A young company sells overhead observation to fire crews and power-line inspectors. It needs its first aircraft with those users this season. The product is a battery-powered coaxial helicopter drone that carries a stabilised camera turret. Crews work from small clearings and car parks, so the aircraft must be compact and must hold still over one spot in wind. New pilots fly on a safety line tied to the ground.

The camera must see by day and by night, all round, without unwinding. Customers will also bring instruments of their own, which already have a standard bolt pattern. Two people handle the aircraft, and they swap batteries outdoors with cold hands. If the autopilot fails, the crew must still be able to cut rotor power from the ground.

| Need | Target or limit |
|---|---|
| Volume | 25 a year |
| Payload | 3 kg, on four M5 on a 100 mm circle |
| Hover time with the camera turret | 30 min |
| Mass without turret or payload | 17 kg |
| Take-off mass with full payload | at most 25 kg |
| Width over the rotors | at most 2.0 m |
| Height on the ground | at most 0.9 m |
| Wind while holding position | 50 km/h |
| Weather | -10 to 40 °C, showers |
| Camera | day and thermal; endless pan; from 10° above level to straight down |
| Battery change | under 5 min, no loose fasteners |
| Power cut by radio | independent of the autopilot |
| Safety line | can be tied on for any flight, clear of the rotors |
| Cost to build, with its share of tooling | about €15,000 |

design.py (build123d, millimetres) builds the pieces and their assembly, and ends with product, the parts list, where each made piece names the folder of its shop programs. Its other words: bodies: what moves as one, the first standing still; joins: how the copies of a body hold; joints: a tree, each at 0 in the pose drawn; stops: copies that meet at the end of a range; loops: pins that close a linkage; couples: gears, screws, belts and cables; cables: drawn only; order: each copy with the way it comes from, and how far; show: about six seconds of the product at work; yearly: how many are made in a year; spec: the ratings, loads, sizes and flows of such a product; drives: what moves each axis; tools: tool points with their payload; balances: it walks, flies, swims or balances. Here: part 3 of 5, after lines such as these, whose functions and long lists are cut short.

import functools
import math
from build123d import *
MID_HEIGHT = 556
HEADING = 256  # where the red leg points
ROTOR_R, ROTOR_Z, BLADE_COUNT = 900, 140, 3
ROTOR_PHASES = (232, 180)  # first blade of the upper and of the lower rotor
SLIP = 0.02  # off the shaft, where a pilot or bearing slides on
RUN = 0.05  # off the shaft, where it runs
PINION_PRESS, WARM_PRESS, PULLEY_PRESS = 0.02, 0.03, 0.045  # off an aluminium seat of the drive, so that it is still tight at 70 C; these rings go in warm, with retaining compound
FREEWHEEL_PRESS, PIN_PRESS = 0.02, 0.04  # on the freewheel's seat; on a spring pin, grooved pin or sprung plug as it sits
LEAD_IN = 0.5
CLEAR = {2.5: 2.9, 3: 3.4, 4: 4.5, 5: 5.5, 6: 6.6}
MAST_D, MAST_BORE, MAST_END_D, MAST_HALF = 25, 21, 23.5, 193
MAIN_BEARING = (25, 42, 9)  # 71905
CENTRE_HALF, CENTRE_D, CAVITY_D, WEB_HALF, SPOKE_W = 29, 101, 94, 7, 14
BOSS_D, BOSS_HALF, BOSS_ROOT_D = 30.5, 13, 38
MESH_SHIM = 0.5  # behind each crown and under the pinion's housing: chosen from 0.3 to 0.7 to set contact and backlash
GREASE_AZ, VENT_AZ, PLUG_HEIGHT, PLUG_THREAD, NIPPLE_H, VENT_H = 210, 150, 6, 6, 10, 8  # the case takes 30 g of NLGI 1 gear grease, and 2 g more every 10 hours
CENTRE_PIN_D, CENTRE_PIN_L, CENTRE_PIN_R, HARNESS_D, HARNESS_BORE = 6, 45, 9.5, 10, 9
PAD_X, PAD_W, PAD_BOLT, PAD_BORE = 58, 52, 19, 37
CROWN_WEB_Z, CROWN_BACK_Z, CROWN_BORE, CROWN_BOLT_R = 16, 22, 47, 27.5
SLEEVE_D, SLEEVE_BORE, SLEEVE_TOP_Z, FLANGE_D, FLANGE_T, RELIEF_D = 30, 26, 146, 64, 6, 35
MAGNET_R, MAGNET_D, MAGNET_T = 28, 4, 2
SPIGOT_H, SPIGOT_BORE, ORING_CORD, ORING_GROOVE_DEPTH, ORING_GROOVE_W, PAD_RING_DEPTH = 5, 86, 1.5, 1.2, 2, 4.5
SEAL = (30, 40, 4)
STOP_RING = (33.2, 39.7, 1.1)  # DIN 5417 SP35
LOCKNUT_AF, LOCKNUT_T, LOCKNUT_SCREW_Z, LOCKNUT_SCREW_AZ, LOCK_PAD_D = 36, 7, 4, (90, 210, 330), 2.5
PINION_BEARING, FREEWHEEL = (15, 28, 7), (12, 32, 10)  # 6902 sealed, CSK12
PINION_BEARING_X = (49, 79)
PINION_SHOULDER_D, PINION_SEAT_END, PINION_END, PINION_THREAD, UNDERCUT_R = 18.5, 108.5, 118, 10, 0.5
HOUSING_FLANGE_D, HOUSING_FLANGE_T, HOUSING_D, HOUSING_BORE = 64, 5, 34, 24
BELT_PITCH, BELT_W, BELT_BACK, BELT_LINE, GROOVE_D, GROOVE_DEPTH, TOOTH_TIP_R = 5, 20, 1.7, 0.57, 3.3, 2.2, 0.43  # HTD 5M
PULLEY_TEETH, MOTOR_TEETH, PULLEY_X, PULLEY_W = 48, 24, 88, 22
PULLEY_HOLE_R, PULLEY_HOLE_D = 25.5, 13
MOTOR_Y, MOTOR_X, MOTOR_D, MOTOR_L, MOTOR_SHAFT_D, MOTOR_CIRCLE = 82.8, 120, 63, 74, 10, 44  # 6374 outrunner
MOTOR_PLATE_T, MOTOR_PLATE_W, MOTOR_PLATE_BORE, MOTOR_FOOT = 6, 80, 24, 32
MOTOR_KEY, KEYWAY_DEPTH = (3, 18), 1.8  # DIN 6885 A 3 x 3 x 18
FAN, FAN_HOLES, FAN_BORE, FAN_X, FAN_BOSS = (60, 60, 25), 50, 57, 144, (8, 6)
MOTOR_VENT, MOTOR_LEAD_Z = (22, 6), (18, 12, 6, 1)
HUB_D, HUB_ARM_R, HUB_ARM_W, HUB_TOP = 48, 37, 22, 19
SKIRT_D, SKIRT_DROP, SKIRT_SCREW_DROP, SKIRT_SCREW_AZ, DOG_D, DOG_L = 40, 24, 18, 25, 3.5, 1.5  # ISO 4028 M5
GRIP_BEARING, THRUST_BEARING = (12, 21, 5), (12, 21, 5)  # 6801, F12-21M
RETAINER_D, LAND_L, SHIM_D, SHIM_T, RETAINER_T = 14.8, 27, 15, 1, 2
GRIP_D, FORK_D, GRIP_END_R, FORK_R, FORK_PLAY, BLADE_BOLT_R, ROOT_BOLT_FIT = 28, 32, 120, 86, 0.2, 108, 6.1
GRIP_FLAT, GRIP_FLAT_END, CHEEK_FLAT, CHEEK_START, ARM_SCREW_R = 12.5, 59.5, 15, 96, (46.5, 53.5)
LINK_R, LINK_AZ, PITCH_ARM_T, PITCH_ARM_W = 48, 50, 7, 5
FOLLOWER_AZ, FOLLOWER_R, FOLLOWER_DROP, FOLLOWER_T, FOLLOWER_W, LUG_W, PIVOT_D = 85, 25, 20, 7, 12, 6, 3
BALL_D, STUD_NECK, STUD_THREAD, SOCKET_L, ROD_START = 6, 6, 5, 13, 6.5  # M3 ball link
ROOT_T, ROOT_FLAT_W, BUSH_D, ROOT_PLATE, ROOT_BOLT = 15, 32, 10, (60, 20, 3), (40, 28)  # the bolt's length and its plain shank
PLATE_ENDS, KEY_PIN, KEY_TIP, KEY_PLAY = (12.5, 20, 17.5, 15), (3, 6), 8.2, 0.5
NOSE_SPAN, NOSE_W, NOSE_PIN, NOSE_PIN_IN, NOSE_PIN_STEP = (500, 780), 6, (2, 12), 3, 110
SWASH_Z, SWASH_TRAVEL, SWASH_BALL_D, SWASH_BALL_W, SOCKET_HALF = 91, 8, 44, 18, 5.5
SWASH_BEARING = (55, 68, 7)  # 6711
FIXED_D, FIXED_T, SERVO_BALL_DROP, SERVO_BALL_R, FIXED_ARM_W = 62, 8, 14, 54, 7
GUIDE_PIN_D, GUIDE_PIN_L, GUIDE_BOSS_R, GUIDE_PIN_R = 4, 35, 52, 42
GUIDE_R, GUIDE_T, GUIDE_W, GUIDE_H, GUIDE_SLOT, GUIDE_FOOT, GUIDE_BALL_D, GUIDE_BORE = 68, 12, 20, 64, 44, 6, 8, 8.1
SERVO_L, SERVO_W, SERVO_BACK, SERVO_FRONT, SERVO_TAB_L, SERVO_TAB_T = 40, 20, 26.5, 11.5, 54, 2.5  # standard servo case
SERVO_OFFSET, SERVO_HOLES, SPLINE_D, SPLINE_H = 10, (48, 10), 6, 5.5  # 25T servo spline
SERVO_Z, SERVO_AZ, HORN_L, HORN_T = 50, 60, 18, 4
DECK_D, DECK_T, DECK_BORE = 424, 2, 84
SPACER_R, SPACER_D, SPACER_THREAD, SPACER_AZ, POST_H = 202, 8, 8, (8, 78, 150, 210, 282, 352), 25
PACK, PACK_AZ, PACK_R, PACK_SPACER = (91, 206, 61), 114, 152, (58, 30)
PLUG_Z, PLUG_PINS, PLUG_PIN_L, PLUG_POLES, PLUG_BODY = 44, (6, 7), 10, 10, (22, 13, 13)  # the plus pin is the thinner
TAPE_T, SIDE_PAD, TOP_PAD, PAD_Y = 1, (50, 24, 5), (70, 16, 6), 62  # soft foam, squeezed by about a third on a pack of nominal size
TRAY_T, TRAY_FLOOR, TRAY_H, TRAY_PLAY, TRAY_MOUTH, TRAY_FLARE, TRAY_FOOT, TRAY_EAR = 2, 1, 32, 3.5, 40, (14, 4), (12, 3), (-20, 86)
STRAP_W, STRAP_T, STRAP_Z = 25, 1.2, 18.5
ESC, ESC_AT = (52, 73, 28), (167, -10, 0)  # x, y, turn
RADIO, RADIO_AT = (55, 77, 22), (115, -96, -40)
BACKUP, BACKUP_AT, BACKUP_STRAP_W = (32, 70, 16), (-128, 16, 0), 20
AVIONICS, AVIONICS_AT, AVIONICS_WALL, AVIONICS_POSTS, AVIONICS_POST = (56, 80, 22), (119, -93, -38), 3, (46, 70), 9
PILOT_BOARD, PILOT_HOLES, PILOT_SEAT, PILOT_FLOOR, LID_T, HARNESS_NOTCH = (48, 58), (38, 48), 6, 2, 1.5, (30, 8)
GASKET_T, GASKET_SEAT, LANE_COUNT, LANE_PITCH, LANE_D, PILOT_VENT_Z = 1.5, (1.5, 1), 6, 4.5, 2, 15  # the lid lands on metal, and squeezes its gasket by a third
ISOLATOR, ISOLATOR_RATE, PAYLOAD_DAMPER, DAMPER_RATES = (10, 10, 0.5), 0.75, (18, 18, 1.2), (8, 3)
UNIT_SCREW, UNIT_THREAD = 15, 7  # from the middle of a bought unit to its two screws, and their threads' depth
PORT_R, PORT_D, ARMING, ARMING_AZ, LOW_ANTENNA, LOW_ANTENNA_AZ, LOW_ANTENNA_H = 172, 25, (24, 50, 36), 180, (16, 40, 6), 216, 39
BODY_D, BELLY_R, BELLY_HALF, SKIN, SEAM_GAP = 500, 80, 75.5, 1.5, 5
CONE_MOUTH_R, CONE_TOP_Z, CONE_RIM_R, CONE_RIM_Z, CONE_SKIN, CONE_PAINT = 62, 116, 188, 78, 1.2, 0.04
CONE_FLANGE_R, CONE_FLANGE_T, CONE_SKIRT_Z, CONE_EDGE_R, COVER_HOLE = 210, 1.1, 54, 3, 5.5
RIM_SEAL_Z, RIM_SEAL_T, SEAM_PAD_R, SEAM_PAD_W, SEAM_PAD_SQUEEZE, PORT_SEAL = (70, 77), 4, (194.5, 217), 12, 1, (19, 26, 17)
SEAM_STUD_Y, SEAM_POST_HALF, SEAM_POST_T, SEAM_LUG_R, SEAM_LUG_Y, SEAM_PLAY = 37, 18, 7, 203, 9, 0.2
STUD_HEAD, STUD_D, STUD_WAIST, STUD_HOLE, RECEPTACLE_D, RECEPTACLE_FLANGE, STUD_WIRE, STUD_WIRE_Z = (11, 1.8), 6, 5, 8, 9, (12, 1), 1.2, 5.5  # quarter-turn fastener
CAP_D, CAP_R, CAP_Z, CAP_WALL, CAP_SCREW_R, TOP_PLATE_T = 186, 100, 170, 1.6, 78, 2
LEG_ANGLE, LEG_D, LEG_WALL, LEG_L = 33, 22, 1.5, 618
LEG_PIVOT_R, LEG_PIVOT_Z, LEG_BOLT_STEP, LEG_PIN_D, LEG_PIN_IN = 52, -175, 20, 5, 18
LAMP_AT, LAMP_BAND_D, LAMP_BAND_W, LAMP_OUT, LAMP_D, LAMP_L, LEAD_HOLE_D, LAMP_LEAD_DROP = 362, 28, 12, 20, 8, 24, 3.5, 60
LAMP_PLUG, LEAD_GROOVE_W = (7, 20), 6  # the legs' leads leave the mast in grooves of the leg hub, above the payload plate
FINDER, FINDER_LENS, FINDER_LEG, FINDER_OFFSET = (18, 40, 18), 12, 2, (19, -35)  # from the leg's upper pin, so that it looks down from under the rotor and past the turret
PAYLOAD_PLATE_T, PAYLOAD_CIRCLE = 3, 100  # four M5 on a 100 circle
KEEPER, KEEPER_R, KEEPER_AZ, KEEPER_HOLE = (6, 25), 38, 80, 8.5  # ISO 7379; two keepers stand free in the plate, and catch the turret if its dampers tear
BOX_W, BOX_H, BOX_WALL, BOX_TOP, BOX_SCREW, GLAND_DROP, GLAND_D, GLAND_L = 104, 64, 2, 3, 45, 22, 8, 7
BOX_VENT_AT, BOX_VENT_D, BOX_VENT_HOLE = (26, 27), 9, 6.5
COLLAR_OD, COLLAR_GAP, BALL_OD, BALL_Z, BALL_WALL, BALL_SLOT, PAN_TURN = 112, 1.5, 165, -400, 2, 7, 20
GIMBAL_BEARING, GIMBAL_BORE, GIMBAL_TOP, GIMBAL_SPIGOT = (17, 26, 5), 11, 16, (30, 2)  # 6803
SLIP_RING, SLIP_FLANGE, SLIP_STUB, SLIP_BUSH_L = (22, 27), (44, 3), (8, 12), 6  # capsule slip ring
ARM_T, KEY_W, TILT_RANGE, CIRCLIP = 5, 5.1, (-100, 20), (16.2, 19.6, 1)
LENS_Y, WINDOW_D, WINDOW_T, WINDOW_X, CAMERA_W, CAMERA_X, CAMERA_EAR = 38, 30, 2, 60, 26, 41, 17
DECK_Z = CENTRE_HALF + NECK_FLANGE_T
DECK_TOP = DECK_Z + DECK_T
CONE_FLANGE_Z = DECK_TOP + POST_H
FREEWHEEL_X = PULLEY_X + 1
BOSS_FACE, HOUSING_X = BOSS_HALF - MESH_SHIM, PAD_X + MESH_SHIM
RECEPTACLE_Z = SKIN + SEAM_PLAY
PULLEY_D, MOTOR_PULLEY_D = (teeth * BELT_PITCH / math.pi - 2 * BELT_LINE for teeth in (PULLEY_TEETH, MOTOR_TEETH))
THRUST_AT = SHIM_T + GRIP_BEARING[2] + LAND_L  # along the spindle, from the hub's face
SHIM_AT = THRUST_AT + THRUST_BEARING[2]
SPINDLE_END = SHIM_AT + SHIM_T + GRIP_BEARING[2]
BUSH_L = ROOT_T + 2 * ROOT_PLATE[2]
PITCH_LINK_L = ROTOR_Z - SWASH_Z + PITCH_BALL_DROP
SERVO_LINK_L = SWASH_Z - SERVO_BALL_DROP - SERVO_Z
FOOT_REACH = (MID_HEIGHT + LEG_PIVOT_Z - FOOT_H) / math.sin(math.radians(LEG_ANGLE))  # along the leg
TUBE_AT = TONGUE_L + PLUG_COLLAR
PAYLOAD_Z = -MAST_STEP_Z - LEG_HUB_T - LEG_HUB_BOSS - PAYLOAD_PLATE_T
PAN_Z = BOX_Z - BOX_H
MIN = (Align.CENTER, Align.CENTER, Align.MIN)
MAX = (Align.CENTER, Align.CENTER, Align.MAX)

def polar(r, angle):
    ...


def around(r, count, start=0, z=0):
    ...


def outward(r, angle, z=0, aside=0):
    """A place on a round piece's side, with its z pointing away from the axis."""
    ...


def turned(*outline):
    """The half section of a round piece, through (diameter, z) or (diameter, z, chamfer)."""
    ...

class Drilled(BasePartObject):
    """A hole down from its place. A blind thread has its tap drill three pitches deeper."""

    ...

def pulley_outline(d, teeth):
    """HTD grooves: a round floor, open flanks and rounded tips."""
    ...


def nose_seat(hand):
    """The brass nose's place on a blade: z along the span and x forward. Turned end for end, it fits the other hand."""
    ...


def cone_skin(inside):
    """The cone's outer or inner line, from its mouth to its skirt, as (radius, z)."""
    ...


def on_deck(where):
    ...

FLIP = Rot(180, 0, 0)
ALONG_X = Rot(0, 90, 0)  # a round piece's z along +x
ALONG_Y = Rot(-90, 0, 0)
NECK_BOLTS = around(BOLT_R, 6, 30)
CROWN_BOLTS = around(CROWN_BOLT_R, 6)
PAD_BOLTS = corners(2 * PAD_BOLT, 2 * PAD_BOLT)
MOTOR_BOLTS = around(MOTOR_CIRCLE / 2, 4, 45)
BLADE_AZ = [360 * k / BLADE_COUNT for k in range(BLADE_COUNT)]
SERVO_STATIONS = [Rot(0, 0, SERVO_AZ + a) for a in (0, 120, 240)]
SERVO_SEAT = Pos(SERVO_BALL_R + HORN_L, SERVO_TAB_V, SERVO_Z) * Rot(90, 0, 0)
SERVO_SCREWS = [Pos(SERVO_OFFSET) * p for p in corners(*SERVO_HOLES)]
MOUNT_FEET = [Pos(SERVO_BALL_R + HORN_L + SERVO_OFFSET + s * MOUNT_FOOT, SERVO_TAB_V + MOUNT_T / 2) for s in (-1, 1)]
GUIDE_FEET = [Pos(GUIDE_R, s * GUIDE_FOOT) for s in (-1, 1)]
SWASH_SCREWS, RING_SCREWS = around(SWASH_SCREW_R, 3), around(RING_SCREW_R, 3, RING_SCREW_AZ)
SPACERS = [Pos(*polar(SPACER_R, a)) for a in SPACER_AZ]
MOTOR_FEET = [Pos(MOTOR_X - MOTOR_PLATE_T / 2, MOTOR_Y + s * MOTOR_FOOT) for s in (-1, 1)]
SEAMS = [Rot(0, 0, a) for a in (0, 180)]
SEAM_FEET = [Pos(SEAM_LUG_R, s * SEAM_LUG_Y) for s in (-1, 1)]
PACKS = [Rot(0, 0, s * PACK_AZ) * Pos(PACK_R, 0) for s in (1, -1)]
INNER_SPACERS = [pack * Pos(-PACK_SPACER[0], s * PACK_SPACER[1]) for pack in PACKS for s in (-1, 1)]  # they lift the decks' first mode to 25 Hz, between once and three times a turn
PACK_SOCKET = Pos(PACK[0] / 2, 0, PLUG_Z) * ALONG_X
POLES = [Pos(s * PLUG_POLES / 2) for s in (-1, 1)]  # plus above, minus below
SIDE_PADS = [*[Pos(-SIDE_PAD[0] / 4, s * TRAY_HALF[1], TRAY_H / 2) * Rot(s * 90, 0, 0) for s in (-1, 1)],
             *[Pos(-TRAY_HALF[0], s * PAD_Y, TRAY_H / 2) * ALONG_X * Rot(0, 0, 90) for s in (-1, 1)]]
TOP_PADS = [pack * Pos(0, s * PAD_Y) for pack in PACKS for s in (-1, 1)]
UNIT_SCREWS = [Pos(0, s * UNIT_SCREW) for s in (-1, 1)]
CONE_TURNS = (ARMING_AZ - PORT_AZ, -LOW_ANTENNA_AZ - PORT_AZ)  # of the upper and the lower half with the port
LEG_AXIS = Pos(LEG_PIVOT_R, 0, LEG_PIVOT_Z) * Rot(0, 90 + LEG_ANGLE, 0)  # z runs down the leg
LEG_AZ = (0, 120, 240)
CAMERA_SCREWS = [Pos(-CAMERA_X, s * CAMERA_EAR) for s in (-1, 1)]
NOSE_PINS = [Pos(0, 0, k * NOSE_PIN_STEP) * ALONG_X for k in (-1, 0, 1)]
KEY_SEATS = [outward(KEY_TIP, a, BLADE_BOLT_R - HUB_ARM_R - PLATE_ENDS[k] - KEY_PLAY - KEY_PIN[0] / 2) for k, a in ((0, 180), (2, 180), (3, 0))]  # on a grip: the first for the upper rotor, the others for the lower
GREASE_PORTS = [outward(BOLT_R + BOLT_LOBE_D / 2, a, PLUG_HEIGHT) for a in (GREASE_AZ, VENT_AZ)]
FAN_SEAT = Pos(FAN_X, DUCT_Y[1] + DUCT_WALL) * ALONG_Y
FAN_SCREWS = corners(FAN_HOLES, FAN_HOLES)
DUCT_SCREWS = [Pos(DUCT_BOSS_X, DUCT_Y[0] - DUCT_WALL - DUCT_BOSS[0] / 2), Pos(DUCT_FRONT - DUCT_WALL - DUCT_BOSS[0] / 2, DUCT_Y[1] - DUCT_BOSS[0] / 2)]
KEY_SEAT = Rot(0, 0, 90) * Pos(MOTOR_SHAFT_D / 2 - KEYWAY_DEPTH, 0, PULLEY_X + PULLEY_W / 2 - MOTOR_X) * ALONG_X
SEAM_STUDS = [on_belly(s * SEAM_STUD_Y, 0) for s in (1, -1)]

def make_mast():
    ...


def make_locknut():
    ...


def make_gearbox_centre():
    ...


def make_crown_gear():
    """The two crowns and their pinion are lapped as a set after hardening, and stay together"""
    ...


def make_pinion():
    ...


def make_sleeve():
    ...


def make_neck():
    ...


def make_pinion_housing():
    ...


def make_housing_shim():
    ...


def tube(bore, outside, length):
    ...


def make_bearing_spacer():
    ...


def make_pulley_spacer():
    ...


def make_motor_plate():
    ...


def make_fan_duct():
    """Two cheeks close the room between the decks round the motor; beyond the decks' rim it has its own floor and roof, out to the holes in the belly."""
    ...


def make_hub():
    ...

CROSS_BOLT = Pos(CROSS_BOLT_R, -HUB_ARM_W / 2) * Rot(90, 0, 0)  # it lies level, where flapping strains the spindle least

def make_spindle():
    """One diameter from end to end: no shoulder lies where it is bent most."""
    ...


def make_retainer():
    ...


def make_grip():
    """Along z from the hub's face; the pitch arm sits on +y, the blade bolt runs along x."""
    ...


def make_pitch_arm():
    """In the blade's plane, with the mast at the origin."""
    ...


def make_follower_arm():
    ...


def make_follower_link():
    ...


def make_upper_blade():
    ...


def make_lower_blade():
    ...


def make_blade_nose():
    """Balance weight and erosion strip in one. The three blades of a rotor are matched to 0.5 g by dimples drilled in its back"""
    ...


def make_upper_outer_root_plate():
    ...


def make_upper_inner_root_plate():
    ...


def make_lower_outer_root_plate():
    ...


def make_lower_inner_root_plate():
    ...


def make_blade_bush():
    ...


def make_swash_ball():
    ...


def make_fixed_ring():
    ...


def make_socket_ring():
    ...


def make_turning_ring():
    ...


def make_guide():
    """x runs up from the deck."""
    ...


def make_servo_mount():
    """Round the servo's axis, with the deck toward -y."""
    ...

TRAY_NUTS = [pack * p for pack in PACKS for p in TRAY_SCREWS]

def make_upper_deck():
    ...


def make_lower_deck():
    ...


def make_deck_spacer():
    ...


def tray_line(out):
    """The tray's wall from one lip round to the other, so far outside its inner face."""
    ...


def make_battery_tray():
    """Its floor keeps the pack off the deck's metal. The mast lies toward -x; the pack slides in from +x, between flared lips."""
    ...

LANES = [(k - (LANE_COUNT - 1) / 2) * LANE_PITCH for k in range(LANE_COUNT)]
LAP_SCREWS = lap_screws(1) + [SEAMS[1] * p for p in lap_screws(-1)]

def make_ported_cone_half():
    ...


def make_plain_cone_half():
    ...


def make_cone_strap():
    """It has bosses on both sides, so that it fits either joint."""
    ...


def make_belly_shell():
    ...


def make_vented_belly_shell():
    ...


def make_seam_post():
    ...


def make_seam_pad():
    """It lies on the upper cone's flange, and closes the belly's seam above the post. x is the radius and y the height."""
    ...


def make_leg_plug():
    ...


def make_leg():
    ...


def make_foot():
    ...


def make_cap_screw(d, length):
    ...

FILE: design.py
def make_button_screw(d, length):
    head, high = {3: 5.7, 4: 7.6, 5: 9.5, 6: 10.5}[d], 0.55 * d
    with BuildPart() as screw:
        with BuildSketch(Plane.XZ):
            with BuildLine():
                Polyline((0.38 * d, high), (0, high), (0, -length), (0.39 * d, -length), (d / 2, 0.11 * d - length), (d / 2, 0), (head / 2, 0), (head / 2, 0.15 * high))
                RadiusArc((0.38 * d, high), (head / 2, 0.15 * high), d)
            make_face()
        revolve(axis=Axis.Z)
        with BuildSketch(Plane.XY.offset(high)):
            RegularPolygon(0.31 * d, 6, major_radius=False)
        extrude(amount=-0.35 * d, mode=Mode.SUBTRACT)
    return screw.part


def make_belly_stud():
    """A quarter-turn stud, locked: its cam slots hold the receptacle's wire. The retainer sits in its waist."""
    (head, high), end, slot = STUD_HEAD, SKIN + SEAM_POST_T, STUD_WIRE + 0.2
    with BuildPart() as stud:
        revolve(turned((0, high), (head, high, 1), (head, 0), (STUD_WAIST, 0), (STUD_WAIST, -2 * SKIN), (STUD_D, -2 * SKIN), (STUD_D, -end, LEAD_IN), (0, -end)), Axis.Z)
        with Locations((0, 0, high)):
            Box(1.4, head, 2.2, mode=Mode.SUBTRACT)
        with BuildSketch(Plane.XY.offset(-STUD_WIRE_Z - STUD_WIRE / 2)):
            Rectangle(head, slot)
            Rectangle(slot, head)
            for corner in (Align.MIN, Align.MAX):
                Rectangle(head, head, align=(corner, corner))
        extrude(amount=slot, mode=Mode.SUBTRACT)
        with Locations((0, 0, -STUD_WIRE_Z)):
            Box(slot, head, end, align=MAX, mode=Mode.SUBTRACT)
    return stud.part


def make_belly_receptacle():
    """A knurled insert with a spring wire across it. It goes in from behind, and its flange takes the stud's pull."""
    (flange, thick), bore, d = RECEPTACLE_FLANGE, STUD_D + 0.4, RECEPTACLE_D + PIN_PRESS
    with BuildPart() as receptacle:
        revolve(turned((bore, 0), (d, 0, LEAD_IN), (d, thick - SEAM_POST_T), (flange, thick - SEAM_POST_T), (flange, -SEAM_POST_T), (bore, -SEAM_POST_T)), Axis.Z)
        with Locations(Pos(0, 0, RECEPTACLE_Z - STUD_WIRE_Z) * ALONG_X):
            Cylinder(STUD_WIRE / 2, STUD_D + 1.5)
    return receptacle.part


def make_rim_seal():
    """Foam tape round a cone half's step; the belly's lip bites into it."""
    (r0, z0), (r1, z1) = cone_skin(0)[2:4]
    wall = [(r0 + (r1 - r0) * (z0 - z) / (z0 - z1), z) for z in RIM_SEAL_Z]
    with BuildPart() as seal:
        with BuildSketch(Plane.XZ):
            Polygon(*wall, *[(r + RIM_SEAL_T, z) for r, z in wall[::-1]], align=None)
        revolve(axis=Axis.Z, revolution_arc=180)
    return seal.part


def make_flange_screw():
    with BuildPart() as screw:
        add(make_button_screw(3, 6))
        Cylinder(6.9 / 2, 0.55, align=MIN)
    return screw.part


def make_dog_screw(d, length, dog):
    """Its shoulder lies on z = 0, with the dog point below."""
    with BuildPart() as screw:
        revolve(turned((0, -DOG_L), (dog, -DOG_L, 0.2), (dog, 0), (d, 0, 0.06 * d), (d, length - DOG_L, 0.08 * d), (0, length - DOG_L)), Axis.Z)
        with BuildSketch(Plane.XY.offset(length - DOG_L)):
            RegularPolygon(d / 4, 6, major_radius=False)
        extrude(amount=-2, mode=Mode.SUBTRACT)
    return screw.part


def make_keeper():
    """A shoulder screw; its shoulder stands on z = 0."""
    d, length = KEEPER
    with BuildPart() as screw:
        revolve(turned((0, -9.5), (5, -9.5, 0.5), (5, 0), (d, 0), (d, length), (10, length), (10, length + 4.5, 0.5), (0, length + 4.5)), Axis.Z)
        with BuildSketch(Plane.XY.offset(length + 4.5)):
            RegularPolygon(1.5, 6, major_radius=False)
        extrude(amount=-2.5, mode=Mode.SUBTRACT)
    return screw.part


def make_gearbox_plug(high):
    """Grease nipple and vent: a hexagon over a hollow thread."""
    with BuildPart() as plug:
        with BuildSketch():
            RegularPolygon(3.5, 6, major_radius=False)
        extrude(amount=high)
        Cylinder(PLUG_THREAD / 2, PLUG_THREAD, align=MAX)
        Hole(1)
    return plug.part


def make_tapping_screw(d, length):
    with BuildPart() as screw:
        revolve(turned((0, -length), (0.2 * d, -length), (d, 0.8 * d - length), (d, 0), (1.9 * d, 0), (1.9 * d, 0.83 * d, 0.33 * d), (0, 0.83 * d)), Axis.Z)
    return screw.part


def make_nut(d, flats, body, high):
    with BuildPart() as nut:
        with BuildSketch():
            RegularPolygon(flats / 2, 6, major_radius=False)
        extrude(amount=body)
        Cylinder(0.47 * flats, high, align=MIN)
        Hole(d / 2)
    return nut.part


def make_pin(d, length, down=False):
    end = -length if down else length
    with BuildPart() as pin:
        revolve(turned((0, 0), (d, 0, 0.1 * d), (d, end, 0.1 * d), (0, end)), Axis.Z)
    return pin.part


def make_spring_pin(d, length):
    with BuildPart() as pin:
        revolve(turned((0.6 * d, 0), (d + PIN_PRESS, 0, 0.1 * d), (d + PIN_PRESS, length, 0.1 * d), (0.6 * d, length)), Axis.Z)
        Box(d, 0.4, length, align=(Align.MIN, Align.CENTER, Align.MIN), mode=Mode.SUBTRACT)
    return pin.part


def make_grooved_pin(d, length, first, last):
    """The ridges of its grooves stand proud from first to last; the rest is a plain pivot."""
    with BuildPart() as pin:
        add(make_pin(d, length))
        with Locations((0, 0, first)):
            Cylinder((d + PIN_PRESS) / 2, last - first, align=MIN)
    return pin.part


def make_insert(d, length):
    with BuildPart() as insert:
        Cylinder((d + 1) / 2, length, align=MAX)
        Hole(d / 2)
    return insert.part


def make_clinch_nut():
    with BuildPart() as nut:
        revolve(turned((3, -0.9), (4.2, -0.9), (4.2, 0), (6.3, 0), (6.3, 1.5), (3, 1.5)), Axis.Z)
    return nut.part


def make_inner_ring(size):
    return tube(size[0], size[0] + 0.32 * (size[1] - size[0]), size[2])


def make_outer_ring(size):
    return tube(size[0] + 0.37 * (size[1] - size[0]), size[1], size[2])


def make_rotor_bearing_ring(inner):
    """The row of balls goes with the inner ring, and runs in the outer ring's groove."""
    bore, outside, width = MAIN_BEARING
    with BuildPart() as ring:
        add((make_inner_ring if inner else make_outer_ring)(MAIN_BEARING))
        with Locations((0, 0, width / 2)):
            Torus((bore + outside) / 4 - 1, 2 if inner else 2 + RUN, mode=Mode.ADD if inner else Mode.SUBTRACT)
    return ring.part


def make_o_ring(bore):
    with BuildPart() as ring:
        Torus((bore - ORING_CORD) / 2, ORING_CORD / 2)
    return ring.part


def make_lip_seal():
    bore, outside, width = SEAL[0], SEAL[1] + 0.2, SEAL[2]
    with BuildPart() as seal:
        revolve(turned((outside, 0), (outside, width), (bore + 3, width), (bore, 1.2), (bore, 0.6), (bore + 2, 0.6), (bore + 5, width - 1.2), (outside - 2.4, width - 1.2), (outside - 2.4, 0)), Axis.Z)
    return seal.part


def make_ball_stud():
    """The ball at the origin, the thread toward +z."""
    with BuildPart() as stud:
        Sphere(BALL_D / 2)
        Cylinder(1.5, STUD_NECK + STUD_THREAD, align=MIN)
        with BuildSketch(Plane.XY.offset(STUD_NECK)):
            RegularPolygon(2.5, 6, major_radius=False)
        extrude(amount=-1.5)
    return stud.part


def make_guide_ball():
    with BuildPart() as ball:
        Sphere(GUIDE_BALL_D / 2)
        Hole((GUIDE_PIN_D + RUN) / 2)
    return ball.part


def make_split_ring(size):
    with BuildPart() as ring:
        add(tube(*size))
        Box(size[1], 3, 3 * size[2], align=(Align.MIN, Align.CENTER, Align.CENTER), mode=Mode.SUBTRACT)
    return ring.part


def make_ball_socket():
    """The stud stands along +z, the rod along +x."""
    with BuildPart() as socket:
        Cylinder(4.6, 3.2)
        with Locations(outward(4.2, 0)):
            Cylinder(2.6, SOCKET_L - 4.2, align=MIN)
        Sphere(BALL_D / 2 + 0.04, mode=Mode.SUBTRACT)
        with Locations(outward(SOCKET_L, 0)):
            Drilled(3, SOCKET_L - ROD_START + 1)
    return socket.part


def make_servo_case():
    with BuildPart() as case:
        with BuildSketch(Plane.XY.offset(-SERVO_BACK)):
            with Locations((SERVO_OFFSET, 0)):
                RectangleRounded(SERVO_L, SERVO_W, 2)
        extrude(amount=SERVO_BACK + SERVO_FRONT)
        with Locations((SERVO_OFFSET, 0)):
            Box(SERVO_TAB_L, SERVO_W - 2, SERVO_TAB_T, align=MIN)
        with Locations(*SERVO_SCREWS):
            Hole(CLEAR[3] / 2)
        with Locations((0, 0, SERVO_FRONT)):
            Drilled(SPLINE_D + 0.1, 8)
    return case.part


def make_servo_horn():
    """The servo's splined shaft, with the horn that is clamped on it."""
    with BuildPart() as output:
        with Locations((0, 0, SERVO_FRONT + SPLINE_H)):
            Cylinder(SPLINE_D / 2, SPLINE_H + 8, align=MAX)
        with BuildSketch(Plane.XY.offset(SERVO_FRONT + 1)):
            Circle(6)
            with Locations((-HORN_L / 2, 0)):
                SlotCenterToCenter(HORN_L, 7)
            with Locations((-HORN_L, 0)):
                Circle(1.5, mode=Mode.SUBTRACT)
        extrude(amount=HORN_T)
    return output.part


def make_motor_stator():
    with BuildPart() as stator:
        revolve(turned((MOTOR_SHAFT_D + 0.1, 0), (MOTOR_D, 0, 1), (MOTOR_D, 9), (24, 9), (24, 14), (53, 14), (53, MOTOR_L - 8), (MOTOR_SHAFT_D + 0.1, MOTOR_L - 8)), Axis.Z)
        with Locations(*MOTOR_BOLTS):
            Hole(2, 9)
        with Locations(*[Rot(0, 0, a) * Pos(14, 0, 9) for a in (0, 90, 180)]):  # the leads leave on the fourth side
            Box(MOTOR_D / 2, *MOTOR_VENT, align=(Align.MIN, Align.CENTER, Align.MAX), mode=Mode.SUBTRACT)
    return stator.part


def make_motor_rotor():
    tip = PULLEY_X - 1 - MOTOR_X
    with BuildPart() as rotor:
        revolve(turned((0, tip), (MOTOR_SHAFT_D, tip, LEAD_IN), (MOTOR_SHAFT_D, MOTOR_L - 5), (54, MOTOR_L - 5), (54, 10), (MOTOR_D, 10), (MOTOR_D, MOTOR_L, 3), (0, MOTOR_L)), Axis.Z)
        with Locations(*around(19, 6, z=MOTOR_L)):
            Drilled(12, 5)
        with Locations(outward(MOTOR_SHAFT_D / 2 - 0.5, 0, tip)):
            Box(2 * PULLEY_W, MOTOR_SHAFT_D, 2, align=MIN, mode=Mode.SUBTRACT)
        with Locations(KEY_SEAT):
            add(make_motor_key(), mode=Mode.SUBTRACT)
    return rotor.part


def make_motor_key():
    with BuildPart() as key:
        with BuildSketch():
            SlotOverall(MOTOR_KEY[1], MOTOR_KEY[0])
        extrude(amount=MOTOR_KEY[0])
    return key.part


def make_pulley():
    """A stock pulley, ordered bored for the freewheels and lightened."""
    bore = FREEWHEEL[1] - PULLEY_PRESS
    with BuildPart() as pulley:
        extrude(pulley_outline(PULLEY_D, PULLEY_TEETH), PULLEY_W, dir=(0, 0, 1))
        revolve(turned((0, 0), (bore - 4, 0), (bore - 4, 1), (bore, 1), (bore, PULLEY_W - LEAD_IN), (bore + 2 * LEAD_IN, PULLEY_W), (0, PULLEY_W)), Axis.Z, mode=Mode.SUBTRACT)
        with PolarLocations(PULLEY_HOLE_R, 8):
            Hole(PULLEY_HOLE_D / 2)
    return pulley.part

def make_motor_pulley():
    with BuildPart() as pulley:
        extrude(pulley_outline(MOTOR_PULLEY_D, MOTOR_TEETH), PULLEY_W, dir=(0, 0, 1))
        with Locations((0, 0, -1), (0, 0, PULLEY_W)):
            Cylinder(21, 1, align=MIN)
        Hole(MOTOR_SHAFT_D / 2)
        Box(MOTOR_KEY[0], MOTOR_SHAFT_D / 2 + 1.4, 3 * PULLEY_W, align=(Align.CENTER, Align.MIN, Align.CENTER), mode=Mode.SUBTRACT)
        with Locations(outward(MOTOR_PULLEY_D / 2, 0, PULLEY_W / 2)):
            Drilled(4, MOTOR_PULLEY_D / 2)
    return pulley.part


def make_belt():
    lean = math.degrees(math.asin((PULLEY_D - MOTOR_PULLEY_D) / 2 / MOTOR_Y))
    with BuildPart() as belt:
        with BuildSketch():
            for back, mode in ((BELT_BACK, Mode.ADD), (0, Mode.SUBTRACT)):
                with BuildLine():
                    large = CenterArc((0, 0), PULLEY_D / 2 + back, 180 - lean, 180 + 2 * lean)
                    small = CenterArc((0, MOTOR_Y), MOTOR_PULLEY_D / 2 + back, lean, 180 - 2 * lean)
                    Line(large @ 1, small @ 0)
                    Line(small @ 1, large @ 0)
                make_face(mode=mode)
        extrude(amount=BELT_W)
    return belt.part


def make_cone_post():
    with BuildPart() as post:
        with BuildSketch():
            RegularPolygon(3.5, 6, major_radius=False)
        extrude(amount=POST_H)
        Cylinder(2, 8, align=MAX)
        with Locations((0, 0, POST_H)):
            Drilled(4, 10)
    return post.part


def make_rubber_mount(size, thread):
    """A hollow barrel that gives by bulging; a stud down from z = 0, a nut in the top."""
    (d, high, wall), end = size, 0.35 * size[0]
    base, nut = high / 9, thread / 2 + wall / 2 + 0.4
    with BuildPart() as mount:
        with BuildSketch(Plane.XZ):
            with BuildLine():
                Polyline((end, high - base), (end, high), (0, high), (0, high - thread - 2.5), (nut, high - thread - 2.5), (nut, high - base), (end - wall, high - base))
                ThreePointArc((end - wall, high - base), (d / 2 - wall, high / 2), (end - wall, base))
                Polyline((end - wall, base), (0, base), (0, 0), (end, 0), (end, base))
                ThreePointArc((end, base), (d / 2, high / 2), (end, high - base))
            make_face()
        revolve(axis=Axis.Z)
        Cylinder(thread / 2, thread + 2, align=MAX)
        with Locations((0, 0, high)):
            Drilled(thread, thread + 2)
        with Locations(outward(d / 2, 90, high / 2)):
            Drilled(1, 2 * wall)
    return mount.part


def make_cable_seal():
    """It fills a notch of the avionics box, with a lip on each side of the wall. Its leads are laid in through slits, which are left out"""
    (width, deep), wall = HARNESS_NOTCH, AVIONICS_WALL
    with BuildPart() as seal:
        Box(width + 0.6, wall, deep + 0.4, align=(Align.CENTER, Align.MAX, Align.MAX))
        with Locations((0, 0.5, 0), (0, -wall - 0.5, 0)):
            Box(width + 0.6, 1, deep + 2, align=MAX)
        with Locations((0, GASKET_SEAT[0] - wall, 0)):
            Box(2 * width, wall, GASKET_SEAT[1], align=(Align.CENTER, Align.MAX, Align.MAX), mode=Mode.SUBTRACT)
        with Locations(*[Pos(x, 1, -deep / 2) * ALONG_Y for x in LANES]):
            Drilled(LANE_D, wall + 2)
    return seal.part


def make_block(size, radius=3):
    with BuildPart() as block:
        with BuildSketch():
            RectangleRounded(*size[:2], radius)
        extrude(amount=size[2])
    return block.part


def make_foam_pad(size):
    """Its end toward +x is skived, so that the pack rides up on it."""
    length, width, thick = size
    with BuildPart() as pad:
        with BuildSketch(Plane.XZ):
            Polygon((-length / 2, 0), (length / 2, 0), (length / 2, 1), (length / 2 - 3 * thick, thick), (-length / 2, thick), align=None)
        extrude(amount=width / 2, both=True)
    return pad.part


def make_fan():
    """Frame, hub and struts; its blades are left out"""
    with BuildPart() as fan:
        add(make_block(FAN, 4))
        Hole(FAN_BORE / 2)
        Cylinder(14, FAN[2], align=MIN)
        with Locations(Pos(), Rot(0, 0, 90)):
            Box(FAN_BORE + 1, 3, 2, align=MIN)
        with Locations(*FAN_SCREWS):
            Hole(CLEAR[3] / 2)
    return fan.part


def make_slip_ring():
    """It hangs from its flange."""
    with BuildPart() as capsule:
        Cylinder(SLIP_FLANGE[0] / 2, SLIP_FLANGE[1], align=MAX)
        Cylinder(SLIP_RING[0] / 2, SLIP_RING[1], align=MAX)
        with Locations(Pos(0, 0, -SLIP_RING[1]) * FLIP):
            Drilled(SLIP_STUB[0] + 0.1, SLIP_STUB[1])
        with Locations(*UNIT_SCREWS):
            Hole(1.5)
    return capsule.part


def make_unit(size, fins=0, socket=0):
    """A cased unit with two M3 holes in its base."""
    with BuildPart() as unit:
        add(make_block(size))
        if fins:
            with Locations((0, 0, size[2])), GridLocations(size[0] / (fins + 1), 0, fins, 1):
                Box(3, size[1], 6, align=MAX, mode=Mode.SUBTRACT)
        if socket:
            with Locations((0, 0, size[2])):
                Drilled(socket, 12)
        with Locations(*[p * FLIP for p in UNIT_SCREWS]):
            Drilled(3, UNIT_THREAD)
    return unit.part


def make_pack():
    with BuildPart() as pack:
        Box(*PACK, align=MIN)
        fillet(pack.edges(), 4)
        for pole, d in zip(POLES, PLUG_PINS):
            with Locations(PACK_SOCKET * pole):
                Drilled(d, PLUG_PIN_L + 1)
    return pack.part


def make_pack_plug():
    with BuildPart() as plug:
        add(make_block(PLUG_BODY))
        for pole, d in zip(POLES, PLUG_PINS):
            with Locations(pole):
                Cylinder((d + PIN_PRESS) / 2, PLUG_PIN_L, align=MAX)
    return plug.part


def make_arming_plug():
    grip = PORT_SEAL[2]
    with BuildPart() as plug:
        revolve(turned((0, -12), (16, -12, 1), (16, 0), (20, 0), (20, grip), (0, grip)), Axis.Z)
        with BuildSketch(Plane.XY.offset(grip)):
            SlotOverall(44, 20, rotation=90)
        extrude(amount=4)
    return plug.part


def make_ground_antenna():
    with BuildPart() as antenna:
        add(make_block(LOW_ANTENNA))
        Cylinder(PORT_D / 2 - 1.5, LOW_ANTENNA_H, align=MIN)
        with Locations(*UNIT_SCREWS):
            Hole(CLEAR[3] / 2)
    return antenna.part


def make_range_finder():
    """Its two lenses lie in its top."""
    with BuildPart() as finder:
        add(make_unit(FINDER))
        with Locations(*[(0, s * FINDER[1] / 5, FINDER[2]) for s in (-1, 1)]):
            Drilled(FINDER_LENS, 1.5)
    return finder.part


def make_lamp_plug():
    """Plug, socket and clip as one piece"""
    d, length = LAMP_PLUG
    with BuildPart() as plug:
        with Locations((LEG_D / 2 + d / 2, 0)):
            Cylinder(d / 2, length, align=MIN)
        with Locations((LEG_D / 2, 0, 2)):
            Box(d / 2, d, length / 2, align=MIN)
        Hole(LEG_D / 2)
    return plug.part


def make_antenna():
    with BuildPart() as antenna:
        add(make_unit((14, 50, 8)))
        Cylinder(6, 38, align=MIN)
    return antenna.part


def make_backup_strap():
    w, h = BACKUP[0] + 1, DECK_T + TAPE_T + BACKUP[2]
    with BuildPart() as strap:
        with BuildSketch(Plane.XZ):
            with Locations((0, h / 2)):
                RectangleRounded(w + 2 * STRAP_T, h + 2 * STRAP_T, STRAP_T)
                Rectangle(w, h, mode=Mode.SUBTRACT)
        extrude(amount=BACKUP_STRAP_W / 2, both=True)
    return strap.part


def make_battery_strap():
    """It stays round the tray, shut in by the decks' spacers, and buckles in front of the pack."""
    line = tray_line(TRAY_T)
    with BuildPart() as strap:
        with BuildSketch():
            inside = Polygon((PACK[0] / 2, PACK[1] / 2 - 2), line[0], *line[2:4], line[5], (PACK[0] / 2, 2 - PACK[1] / 2), align=None)
            offset(amount=STRAP_T)
            add(inside, mode=Mode.SUBTRACT)
        extrude(amount=STRAP_W / 2, both=True)
    return strap.part


def make_speed_sensor():
    with BuildPart() as sensor:
        Cylinder(2.5, 16, align=MIN)
    return sensor.part


def make_lamp():
    with BuildPart() as lamp:
        Cylinder(LAMP_D / 2, LAMP_L)
        fillet(lamp.edges().filter_by(GeomType.CIRCLE), 3)
    return lamp.part


def make_grommet():
    with BuildPart() as grommet:
        revolve(turned((2, 1), (6, 1, 0.4), (6, 0), (LEAD_HOLE_D + 0.2, 0), (LEAD_HOLE_D + 0.2, -2, 0.4), (2, -2)), Axis.Z)
    return grommet.part


def make_box_vent():
    shank = BOX_VENT_HOLE + 0.2
    with BuildPart() as vent:
        revolve(turned((0, 2), (BOX_VENT_D, 2, 0.8), (BOX_VENT_D, 0), (shank, 0), (shank, -4, 0.5), (4, -4), (4, 1), (0, 1)), Axis.Z)
    return vent.part


def make_snap_bush():
    with BuildPart() as bush:
        revolve(turned((MAST_BORE - 4, 1.5, 0.6), (MAST_BORE + 3, 1.5, 0.4), (MAST_BORE + 3, 0), (MAST_BORE + 0.08, 0), (MAST_BORE + 0.08, -PAYLOAD_PLATE_T, 0.4), (MAST_BORE - 4, -PAYLOAD_PLATE_T, 0.6)), Axis.Z)
    return bush.part


def make_payload_connector():
    """The payload's connector: through the box's wall along -z, with a square body outside."""
    with BuildPart() as elbow:
        Cylinder(GLAND_D / 2, GLAND_L, align=MAX)
        Box(14, 14, 14, align=MIN)
    return elbow.part


def make_camera(lens):
    """Its ears lie on z = 0, the body above them, the lens toward -x."""
    with BuildPart() as camera:
        with Locations((-CAMERA_X, 0)):
            Box(24, CAMERA_W, CAMERA_W, align=MIN)
            Box(8, 2 * CAMERA_EAR + 6, 2, align=MIN)
        with Locations(outward(CAMERA_X, 180, CAMERA_W / 2)):
            Cylinder(lens / 2, WINDOW_X - CAMERA_X - 3, align=MIN)
        with Locations(*CAMERA_SCREWS):
            Hole(1.2)
    return camera.part


def make_window():
    with BuildPart() as window:
        Cylinder(WINDOW_D / 2, WINDOW_T, align=MIN)
    return window.part


# ---------------------------------------------------------------- where everything stands
BODY = Pos(0, 0, MID_HEIGHT) * Rot(0, 0, HEADING - 180)
FRONT = BODY * Rot(0, 0, 180)  # legs and turret count from the red leg
HALVES = [BODY, BODY * FLIP]
ROTORS = [half * Rot(0, 0, phase) for half, phase in zip(HALVES, ROTOR_PHASES)]
HUBS = [rotor * Pos(0, 0, ROTOR_Z) for rotor in ROTORS]
BLADES = [hub * Rot(0, 0, a) for hub in HUBS for a in BLADE_AZ]
SPINDLES = [b * outward(HUB_ARM_R, 0) for b in BLADES]
NOSES = [b * nose_seat(1 if k < BLADE_COUNT else -1) for k, b in enumerate(BLADES)]
SWASHES = [half * Pos(0, 0, SWASH_Z) for half in HALVES]
GUIDE_BALLS = [swash * outward(GUIDE_R, 0, -SERVO_BALL_DROP) for swash in SWASHES]
TURNING = [rotor * Pos(0, 0, SWASH_Z) for rotor in ROTORS]
STATIONS = [half * station for half in HALVES for station in SERVO_STATIONS]
SERVOS = [station * SERVO_SEAT for station in STATIONS]
# a link's place is its first ball, with x along the link and z along the stud
PITCH_LINKS = [b * Rot(0, 0, LINK_AZ) * Pos(LINK_R, 0, -PITCH_LINK_L) * Rot(0, -90, 0) for b in BLADES]
FOLLOWER_BALLS = [hub * Rot(0, 0, FOLLOWER_AZ) * Pos(LINK_R, 0, -PITCH_LINK_L) * Rot(0, -90, 0) for hub in HUBS]
SERVO_LINKS = [station * Pos(SERVO_BALL_R, 0, SERVO_Z) * ALONG_Y * Rot(0, 0, -90) for station in STATIONS]
LINKS = [(p, PITCH_LINK_L) for p in PITCH_LINKS] + [(p, SERVO_LINK_L) for p in SERVO_LINKS]
LINK_ENDS = [end for p, length in LINKS for end in (p, p * Pos(length) * Rot(0, 0, 180))] + FOLLOWER_BALLS
FOLLOWERS = [hub * Rot(0, 0, FOLLOWER_AZ) * Pos(FOLLOWER_R, 0, -FOLLOWER_DROP) * ALONG_Y for hub in HUBS]
KNEES = [arm * Pos(LINK_R - FOLLOWER_R) * Rot(0, 0, 90) for arm in FOLLOWERS]
PINION = BODY * ALONG_X
MOTOR = BODY * Pos(MOTOR_X, MOTOR_Y) * ALONG_X
ON_UPPER, UNDER_UPPER = BODY * Pos(0, 0, DECK_TOP), BODY * Pos(0, 0, DECK_Z)
ON_LOWER, UNDER_LOWER = BODY * Pos(0, 0, -DECK_Z), BODY * Pos(0, 0, -DECK_TOP)
PILOT = ON_UPPER * on_deck(AVIONICS_AT) * Pos(0, 0, ISOLATOR[1])
TRAYS = [ON_LOWER * pack for pack in PACKS]
CONES = [half * Rot(0, 0, turn) for half, turn in zip(HALVES, CONE_TURNS)]
STUDS = [BODY * seam * p for seam in SEAMS for p in SEAM_STUDS]
TOP = BODY * Pos(0, 0, CAP_Z)
LEGS = [FRONT * Rot(0, 0, a) * LEG_AXIS for a in LEG_AZ]
FINDER_MOUNT = LEGS[FINDER_LEG] * Pos(0, 0, TUBE_AT + LEG_PIN_IN) * Rot(0, -90 - LEG_ANGLE, 0)
LEG_PINS = [(k, z) for k in range(3) for z in (LEG_PIN_IN, LEG_L - LEG_PIN_IN) if (k, z) != (FINDER_LEG, LEG_PIN_IN)]
PLATE, PAN = FRONT * Pos(0, 0, PAYLOAD_Z), FRONT * Pos(0, 0, PAN_Z)
BOX_LID, BOX_CEILING = PAN * Pos(0, 0, BOX_H), PAN * Pos(0, 0, BOX_H - BOX_TOP)
YOKE = PAN * Rot(0, 0, PAN_TURN)
BALL = YOKE * Pos(0, 0, BALL_Z - PAN_Z) * ALONG_Y
TILT = BALL * Pos(0, 0, ARM_T / 2)
GIMBALS = [PAN, TILT]
CAMERAS = [BALL * way * Pos(0, 0, -LENS_Y - CAMERA_W / 2) for way in (Pos(), FLIP)]
WINDOWS = [BALL * Pos(-WINDOW_X, 0, side * LENS_Y) * Rot(0, -90, 0) for side in (-1, 1)]


def up(z):
    return Pos(0, 0, z)


if __name__ == "__main__":
    cap_screw, button_screw, tapping_screw, pin, inner_ring, outer_ring = map(functools.cache, (make_cap_screw, make_button_screw, make_tapping_screw, make_pin, make_inner_ring, make_outer_ring))
    copies = lambda piece, places: [place * piece for place in places]
    each = lambda frames, *places: [frame * place for frame in frames for place in places]
    main_bearings = each(HALVES, up(BOSS_HALF), up(ROTOR_Z + HUB_TOP - MAIN_BEARING[2]))
    grip_bearings = each(SPINDLES, up(SHIM_T), up(SHIM_AT + SHIM_T))
    gimbal_bearings = each(GIMBALS, up(-GIMBAL_SPIGOT[1]), up(GIMBAL_TOP - GIMBAL_BEARING[2]))
    pinion_bearings = [PINION * up(x) for x in PINION_BEARING_X]
    plug, leg, foot = make_leg_plug(), make_leg(), make_foot()
    feet = [FRONT * Rot(0, 0, a) * Pos(LEG_PIVOT_R + FOOT_REACH * math.cos(math.radians(LEG_ANGLE)), 0, -MID_HEIGHT) for a in LEG_AZ]
    both_decks = lambda places: [face * p * way for face, way in ((ON_UPPER, Pos()), (UNDER_LOWER, FLIP)) for p in places]
    assembly = Compound(children=[
        BODY * make_gearbox_centre(),  # Gearbox centre-1
        BODY * make_mast(),  # Mast-1
        BODY * outward(MAST_BORE / 2, 180) * tube(HARNESS_BORE, HARNESS_D - RUN, (CENTRE_D - MAST_BORE) / 2),  # Harness bush-1
        *copies(make_spring_pin(CENTRE_PIN_D, CENTRE_PIN_L), [BODY * outward(CENTRE_PIN_R, a) for a in (90, 270)]),  # Centre pin
        BODY * GREASE_PORTS[0] * make_gearbox_plug(NIPPLE_H),  # Grease nipple-1
        BODY * GREASE_PORTS[1] * make_gearbox_plug(VENT_H),  # Gearbox vent-1
        *copies(tube(MAST_D, SLEEVE_D, MESH_SHIM), each(HALVES, up(BOSS_FACE))),  # Crown shim
        *copies(make_crown_gear(), ROTORS),  # Crown gear
        *copies(cap_screw(4, 12), each(ROTORS, *[up(CROWN_WEB_Z) * p * FLIP for p in CROWN_BOLTS])),  # Crown screw, thread lock
        *copies(make_sleeve(), each(ROTORS, up(BOSS_HALF))),  # Rotor sleeve
        *copies(pin(MAGNET_D, MAGNET_T), each(ROTORS, Pos(*polar(MAGNET_R, 30), CROWN_BACK_Z + FLANGE_T - MAGNET_T))),  # Speed magnet
        *copies(make_rotor_bearing_ring(inner=True), main_bearings),  # Rotor bearing inner ring
        *copies(make_rotor_bearing_ring(inner=False), main_bearings),  # Rotor bearing outer ring
        *copies(make_neck(), each(HALVES, up(CENTRE_HALF))),  # Gearbox neck
        *copies(make_o_ring(CAVITY_D), each(HALVES, up(CENTRE_HALF - SPIGOT_H / 2))),  # Neck O-ring
        *copies(make_lip_seal(), each(HALVES, up(CENTRE_HALF))),  # Lip seal
        *copies(make_speed_sensor(), each(HALVES, Pos(MAGNET_R, 0, CENTRE_HALF))),  # Speed sensor
        *copies(cap_screw(4, 14), each(HALVES, *[up(DECK_TOP) * p for p in NECK_BOLTS])),  # Neck screw, thread lock
        *copies(make_locknut(), each(HALVES, up(ROTOR_Z + HUB_TOP))),  # Locknut
        *copies(make_dog_screw(4, 6, LOCK_PAD_D), each(HALVES, *[outward((MAST_D - SLIP) / 2 + DOG_L, a, ROTOR_Z + HUB_TOP + LOCKNUT_SCREW_Z) for a in LOCKNUT_SCREW_AZ])),  # Locknut set screw, thread lock
        PINION * make_pinion(),  # Bevel pinion-1
        PINION * up(PAD_X) * make_housing_shim(),  # Housing shim-1
        PINION * up(HOUSING_X) * make_pinion_housing(),  # Pinion housing-1
        PINION * up(HOUSING_X - PAD_RING_DEPTH) * make_o_ring(PAD_BORE),  # Housing O-ring-1
        *copies(cap_screw(4, 12), [PINION * up(HOUSING_X + HOUSING_FLANGE_T) * p for p in PAD_BOLTS]),  # Housing screw, thread lock
        *copies(inner_ring(PINION_BEARING), pinion_bearings),  # Pinion bearing inner ring
        *copies(outer_ring(PINION_BEARING), pinion_bearings),  # Pinion bearing outer ring
        PINION * up(PINION_BEARING_X[0] + PINION_BEARING[2]) * make_bearing_spacer(),  # Bearing spacer-1
        PINION * up(PINION_BEARING_X[1] + PINION_BEARING[2]) * make_pulley_spacer(),  # Pulley spacer-1
        PINION * up(PULLEY_X) * make_pulley(),  # Belt pulley-1
        *copies(tube(*FREEWHEEL), [PINION * up(FREEWHEEL_X + k * FREEWHEEL[2]) for k in range(2)]),  # Freewheel
        PINION * up(PULLEY_X + PULLEY_W - 1) * tube(10.5, 20, 2),  # Pinion washer-1
        PINION * up(PULLEY_X + PULLEY_W + 1) * make_nut(PINION_THREAD, 16, 5, 5),  # Pinion nut, thread lock-1
        BODY * ALONG_X * up(PULLEY_X + 1) * make_belt(),  # Toothed belt-1
        MOTOR * up(-MOTOR_PLATE_T) * make_motor_plate(),  # Motor plate-1
        MOTOR * make_motor_stator(),  # Motor stator-1
        MOTOR * make_motor_rotor(),  # Motor rotor-1
        *copies(button_screw(4, 14), [MOTOR * up(-MOTOR_PLATE_T) * p * FLIP for p in MOTOR_BOLTS]),  # Motor screw, thread lock
        MOTOR * up(PULLEY_X - MOTOR_X) * make_motor_pulley(),  # Motor pulley-1
        MOTOR * KEY_SEAT * make_motor_key(),  # Pulley key-1
        MOTOR * outward(MOTOR_SHAFT_D / 2 + 9.5, 0, PULLEY_X + PULLEY_W / 2 - MOTOR_X) * pin(4, 10, True),  # Pulley set screw, thread lock-1
        *copies(button_screw(4, 10), both_decks(MOTOR_FEET)),  # Motor plate screw, thread lock
        BODY * make_fan_duct(),  # Fan duct-1
        BODY * FAN_SEAT * make_fan(),  # Cooling fan-1
        *copies(make_insert(3, 4), each([BODY * FAN_SEAT], *FAN_SCREWS)),  # Fan insert
        *copies(cap_screw(3, 30), each([BODY * FAN_SEAT * up(FAN[2])], *FAN_SCREWS)),  # Fan screw, nylon patch
        *copies(tapping_screw(2.9, 9.5), both_decks(DUCT_SCREWS)),  # Duct screw

        *copies(make_hub(), HUBS),  # Rotor hub
        *copies(make_dog_screw(5, 6, DOG_D), [b * outward(SLEEVE_D / 2, SKIRT_SCREW_AZ, -SKIRT_SCREW_DROP) for b in BLADES]),  # Hub screw, thread lock
        *copies(make_spindle(), SPINDLES),  # Blade spindle
        *copies(cap_screw(5, 25), each(BLADES, CROSS_BOLT)),  # Cross bolt, thread lock
        *copies(inner_ring(GRIP_BEARING), grip_bearings),  # Grip bearing inner ring
        *copies(outer_ring(GRIP_BEARING), grip_bearings),  # Grip bearing outer ring
        *copies(tube(THRUST_BEARING[0] + 0.2, THRUST_BEARING[1] - SLIP, 1.5), each(SPINDLES, up(THRUST_AT))),  # Thrust bearing housing race
        *copies(tube(THRUST_BEARING[0], THRUST_BEARING[1] - 0.2, THRUST_BEARING[2] - 1.5), each(SPINDLES, up(THRUST_AT + 1.5))),  # Thrust bearing shaft race
        *copies(tube(GRIP_BEARING[0], SHIM_D, SHIM_T), each(SPINDLES, Pos(), up(SHIM_AT))),  # Grip shim
        *copies(make_retainer(), each(SPINDLES, up(SPINDLE_END))),  # Grip retainer
        *copies(cap_screw(6, 12), each(SPINDLES, up(SPINDLE_END + RETAINER_T))),  # Spindle bolt, thread lock
        *copies(make_grip(), SPINDLES),  # Blade grip
        *copies(make_spring_pin(*KEY_PIN), each(SPINDLES[:BLADE_COUNT], KEY_SEATS[0]) + each(SPINDLES[BLADE_COUNT:], *KEY_SEATS[1:])),  # Key pin
        *copies(make_pitch_arm(), BLADES),  # Pitch arm
        *copies(cap_screw(3, 10), each(BLADES, *[Pos(r, GRIP_FLAT + PITCH_ARM_W) * ALONG_Y for r in ARM_SCREW_R])),  # Pitch arm screw, thread lock
        *copies(make_upper_blade(), BLADES[:BLADE_COUNT]),  # Upper rotor blade
        *copies(make_lower_blade(), BLADES[BLADE_COUNT:]),  # Lower rotor blade
        *copies(make_blade_nose(), NOSES),  # Blade nose
        *copies(pin(*NOSE_PIN), each(NOSES, *[p * up(NOSE_PIN_IN - NOSE_PIN[1]) for p in NOSE_PINS])),  # Nose pin
        *copies(make_upper_outer_root_plate(), each(BLADES[:BLADE_COUNT], up(ROOT_T / 2))),  # Upper outer root plate
        *copies(make_upper_inner_root_plate(), each(BLADES[:BLADE_COUNT], FLIP * up(ROOT_T / 2))),  # Upper inner root plate
        *copies(make_lower_outer_root_plate(), each(BLADES[BLADE_COUNT:], up(ROOT_T / 2))),  # Lower outer root plate
        *copies(make_lower_inner_root_plate(), each(BLADES[BLADE_COUNT:], FLIP * up(ROOT_T / 2))),  # Lower inner root plate
        *copies(make_blade_bush(), each(BLADES, Pos(BLADE_BOLT_R, 0, -BUSH_L / 2))),  # Root bush
        *copies(button_screw(6, ROOT_BOLT[0]), each(BLADES, Pos(BLADE_BOLT_R, 0, CHEEK_FLAT))),  # Root bolt
        *copies(make_nut(6, 10, 5.2, 7), each(BLADES, Pos(BLADE_BOLT_R, 0, -CHEEK_FLAT) * FLIP)),  # Root nut

        *copies(make_swash_ball(), SWASHES),  # Swash ball
        *copies(make_fixed_ring(), SWASHES),  # Swash fixed ring
        *copies(make_socket_ring(), SWASHES),  # Swash socket ring
        *copies(cap_screw(2.5, 10), each(SWASHES, *[up(SOCKET_HALF) * p for p in SWASH_SCREWS])),  # Swash screw, thread lock
        *copies(inner_ring(SWASH_BEARING), each(SWASHES, up(-SWASH_BEARING[2]))),  # Swash bearing inner ring
        *copies(outer_ring(SWASH_BEARING), each(SWASHES, up(-SWASH_BEARING[2]))),  # Swash bearing outer ring
        *copies(make_turning_ring(), TURNING),  # Swash turning ring
        *copies(make_flange_screw(), each(TURNING, *[up(-SWASH_BEARING[2]) * p * FLIP for p in RING_SCREWS])),  # Ring screw, thread lock
        *copies(make_split_ring(STOP_RING), each(SWASHES, up(SWASH_TRAVEL + SWASH_BALL_W / 2))),  # Swash stop ring
        *copies(make_grooved_pin(GUIDE_PIN_D, GUIDE_PIN_L, 0.5, GUIDE_PIN_L / 2), each(SWASHES, outward(GUIDE_PIN_R, 0, -SERVO_BALL_DROP))),  # Guide pin
        *copies(make_guide_ball(), GUIDE_BALLS),  # Guide ball
        *copies(make_guide(), each(HALVES, Pos(GUIDE_R, 0, DECK_TOP) * Rot(0, -90, 0))),  # Swash guide
        *copies(button_screw(3, 8), each(HALVES, *[up(DECK_Z) * p * FLIP for p in GUIDE_FEET])),  # Guide screw, nylon patch
        *copies(make_follower_arm(), FOLLOWERS),  # Follower arm
        *copies(make_follower_link(), KNEES),  # Follower link
        *copies(make_grooved_pin(PIVOT_D, FOLLOWER_W, FOLLOWER_W / 3, 2 * FOLLOWER_W / 3), each(FOLLOWERS + KNEES, up(-FOLLOWER_W / 2))),  # Follower pin
        *copies(make_ball_stud(), LINK_ENDS),  # Link ball
        *copies(make_ball_socket(), LINK_ENDS),  # Link socket
        *copies(pin(3, PITCH_LINK_L - 2 * ROD_START + 1, True), each(PITCH_LINKS, outward(PITCH_LINK_L - ROD_START + 0.5, 0))),  # Pitch rod
        *copies(pin(3, SERVO_LINK_L - 2 * ROD_START, True), each(SERVO_LINKS + FOLLOWER_BALLS, outward(SERVO_LINK_L - ROD_START, 0))),  # Short rod
        *copies(make_servo_mount(), SERVOS),  # Servo mount
        *copies(button_screw(3, 6), each(STATIONS, *[up(DECK_Z) * p * FLIP for p in MOUNT_FEET])),  # Mount screw, thread lock
        *copies(make_servo_case(), SERVOS),  # Swash servo case
        *copies(make_servo_horn(), SERVOS),  # Swash servo horn
        *copies(button_screw(3, 8), each(SERVOS, *[up(SERVO_TAB_T) * p for p in SERVO_SCREWS])),  # Servo screw, thread lock

        UNDER_UPPER * make_upper_deck(),  # Upper deck-1
        UNDER_LOWER * make_lower_deck(),  # Lower deck-1

        *copies(make_deck_spacer(), each([BODY], *SPACERS, *INNER_SPACERS)),  # Deck spacer
        *copies(button_screw(4, 8), both_decks(INNER_SPACERS)),  # Spacer screw, thread lock
        *copies(make_cone_post(), each(HALVES, *[up(DECK_TOP) * p for p in SPACERS])),  # Cone post
        *copies(make_ported_cone_half(), CONES),  # Ported cone half
        *copies(make_plain_cone_half(), each(CONES, Rot(0, 0, 180))),  # Plain cone half
        *copies(button_screw(4, 8), each(HALVES, *[up(CONE_FLANGE_Z + CONE_FLANGE_T) * p for p in SPACERS])),  # Cone screw, nylon patch
        *copies(make_cone_strap(), each(CONES, *SEAMS)),  # Cone strap
        *copies(make_insert(3, 4), each(CONES, *[p * up(-CONE_SKIN) for p in LAP_SCREWS])),  # Strap insert
        *copies(button_screw(3, 6), each(CONES, *[p * up(CONE_PAINT) for p in LAP_SCREWS])),  # Strap screw, nylon patch
        *copies(make_rim_seal(), each(CONES, *SEAMS)),  # Rim seal
        *copies(make_seam_pad(), each([BODY], *[seam * Pos(0, SEAM_PAD_W / 2) * Rot(90, 0, 0) for seam in SEAMS])),  # Seam pad
        *copies(make_seam_post(), each([BODY], *SEAMS)),  # Seam post
        *copies(tapping_screw(2.9, 9.5), each(HALVES, *[seam * up(DECK_TOP) * p for seam in SEAMS for p in SEAM_FEET])),  # Seam post screw
        *copies(make_belly_receptacle(), each(STUDS, up(-RECEPTACLE_Z))),  # Belly receptacle
        BODY * make_vented_belly_shell(),  # Vented belly shell-1
        FRONT * make_belly_shell(),  # Belly shell-1
        *copies(tube(STUD_WAIST + 0.2, STUD_HOLE + 0.2, SKIN), each(STUDS, FLIP)),  # Stud retainer
        *copies(make_belly_stud(), STUDS),  # Belly stud
        *copies(make_battery_tray(), TRAYS),  # Battery tray
        *copies(make_clinch_nut(), [UNDER_LOWER * p * FLIP for p in TRAY_NUTS]),  # Tray nut
        *copies(button_screw(3, 8), [ON_LOWER * up(TRAY_FOOT[1]) * p for p in TRAY_NUTS]),  # Tray screw, nylon patch
        *copies(make_foam_pad(SIDE_PAD), each(TRAYS, *SIDE_PADS)),  # Tray pad
        *copies(make_foam_pad(TOP_PAD), [UNDER_UPPER * p * FLIP for p in TOP_PADS]),  # Deck pad
        *copies(make_pack(), each(TRAYS, up(TRAY_FLOOR))),  # Flight battery
        *copies(make_pack_plug(), each(TRAYS, up(TRAY_FLOOR) * PACK_SOCKET)),  # Battery plug
        *copies(make_battery_strap(), each(TRAYS, up(STRAP_Z))),  # Battery strap
        ON_LOWER * on_deck(ESC_AT) * make_unit(ESC, fins=7),  # Motor controller-1
        UNDER_LOWER * on_deck(RADIO_AT) * FLIP * make_unit(RADIO, fins=7),  # Radio-1
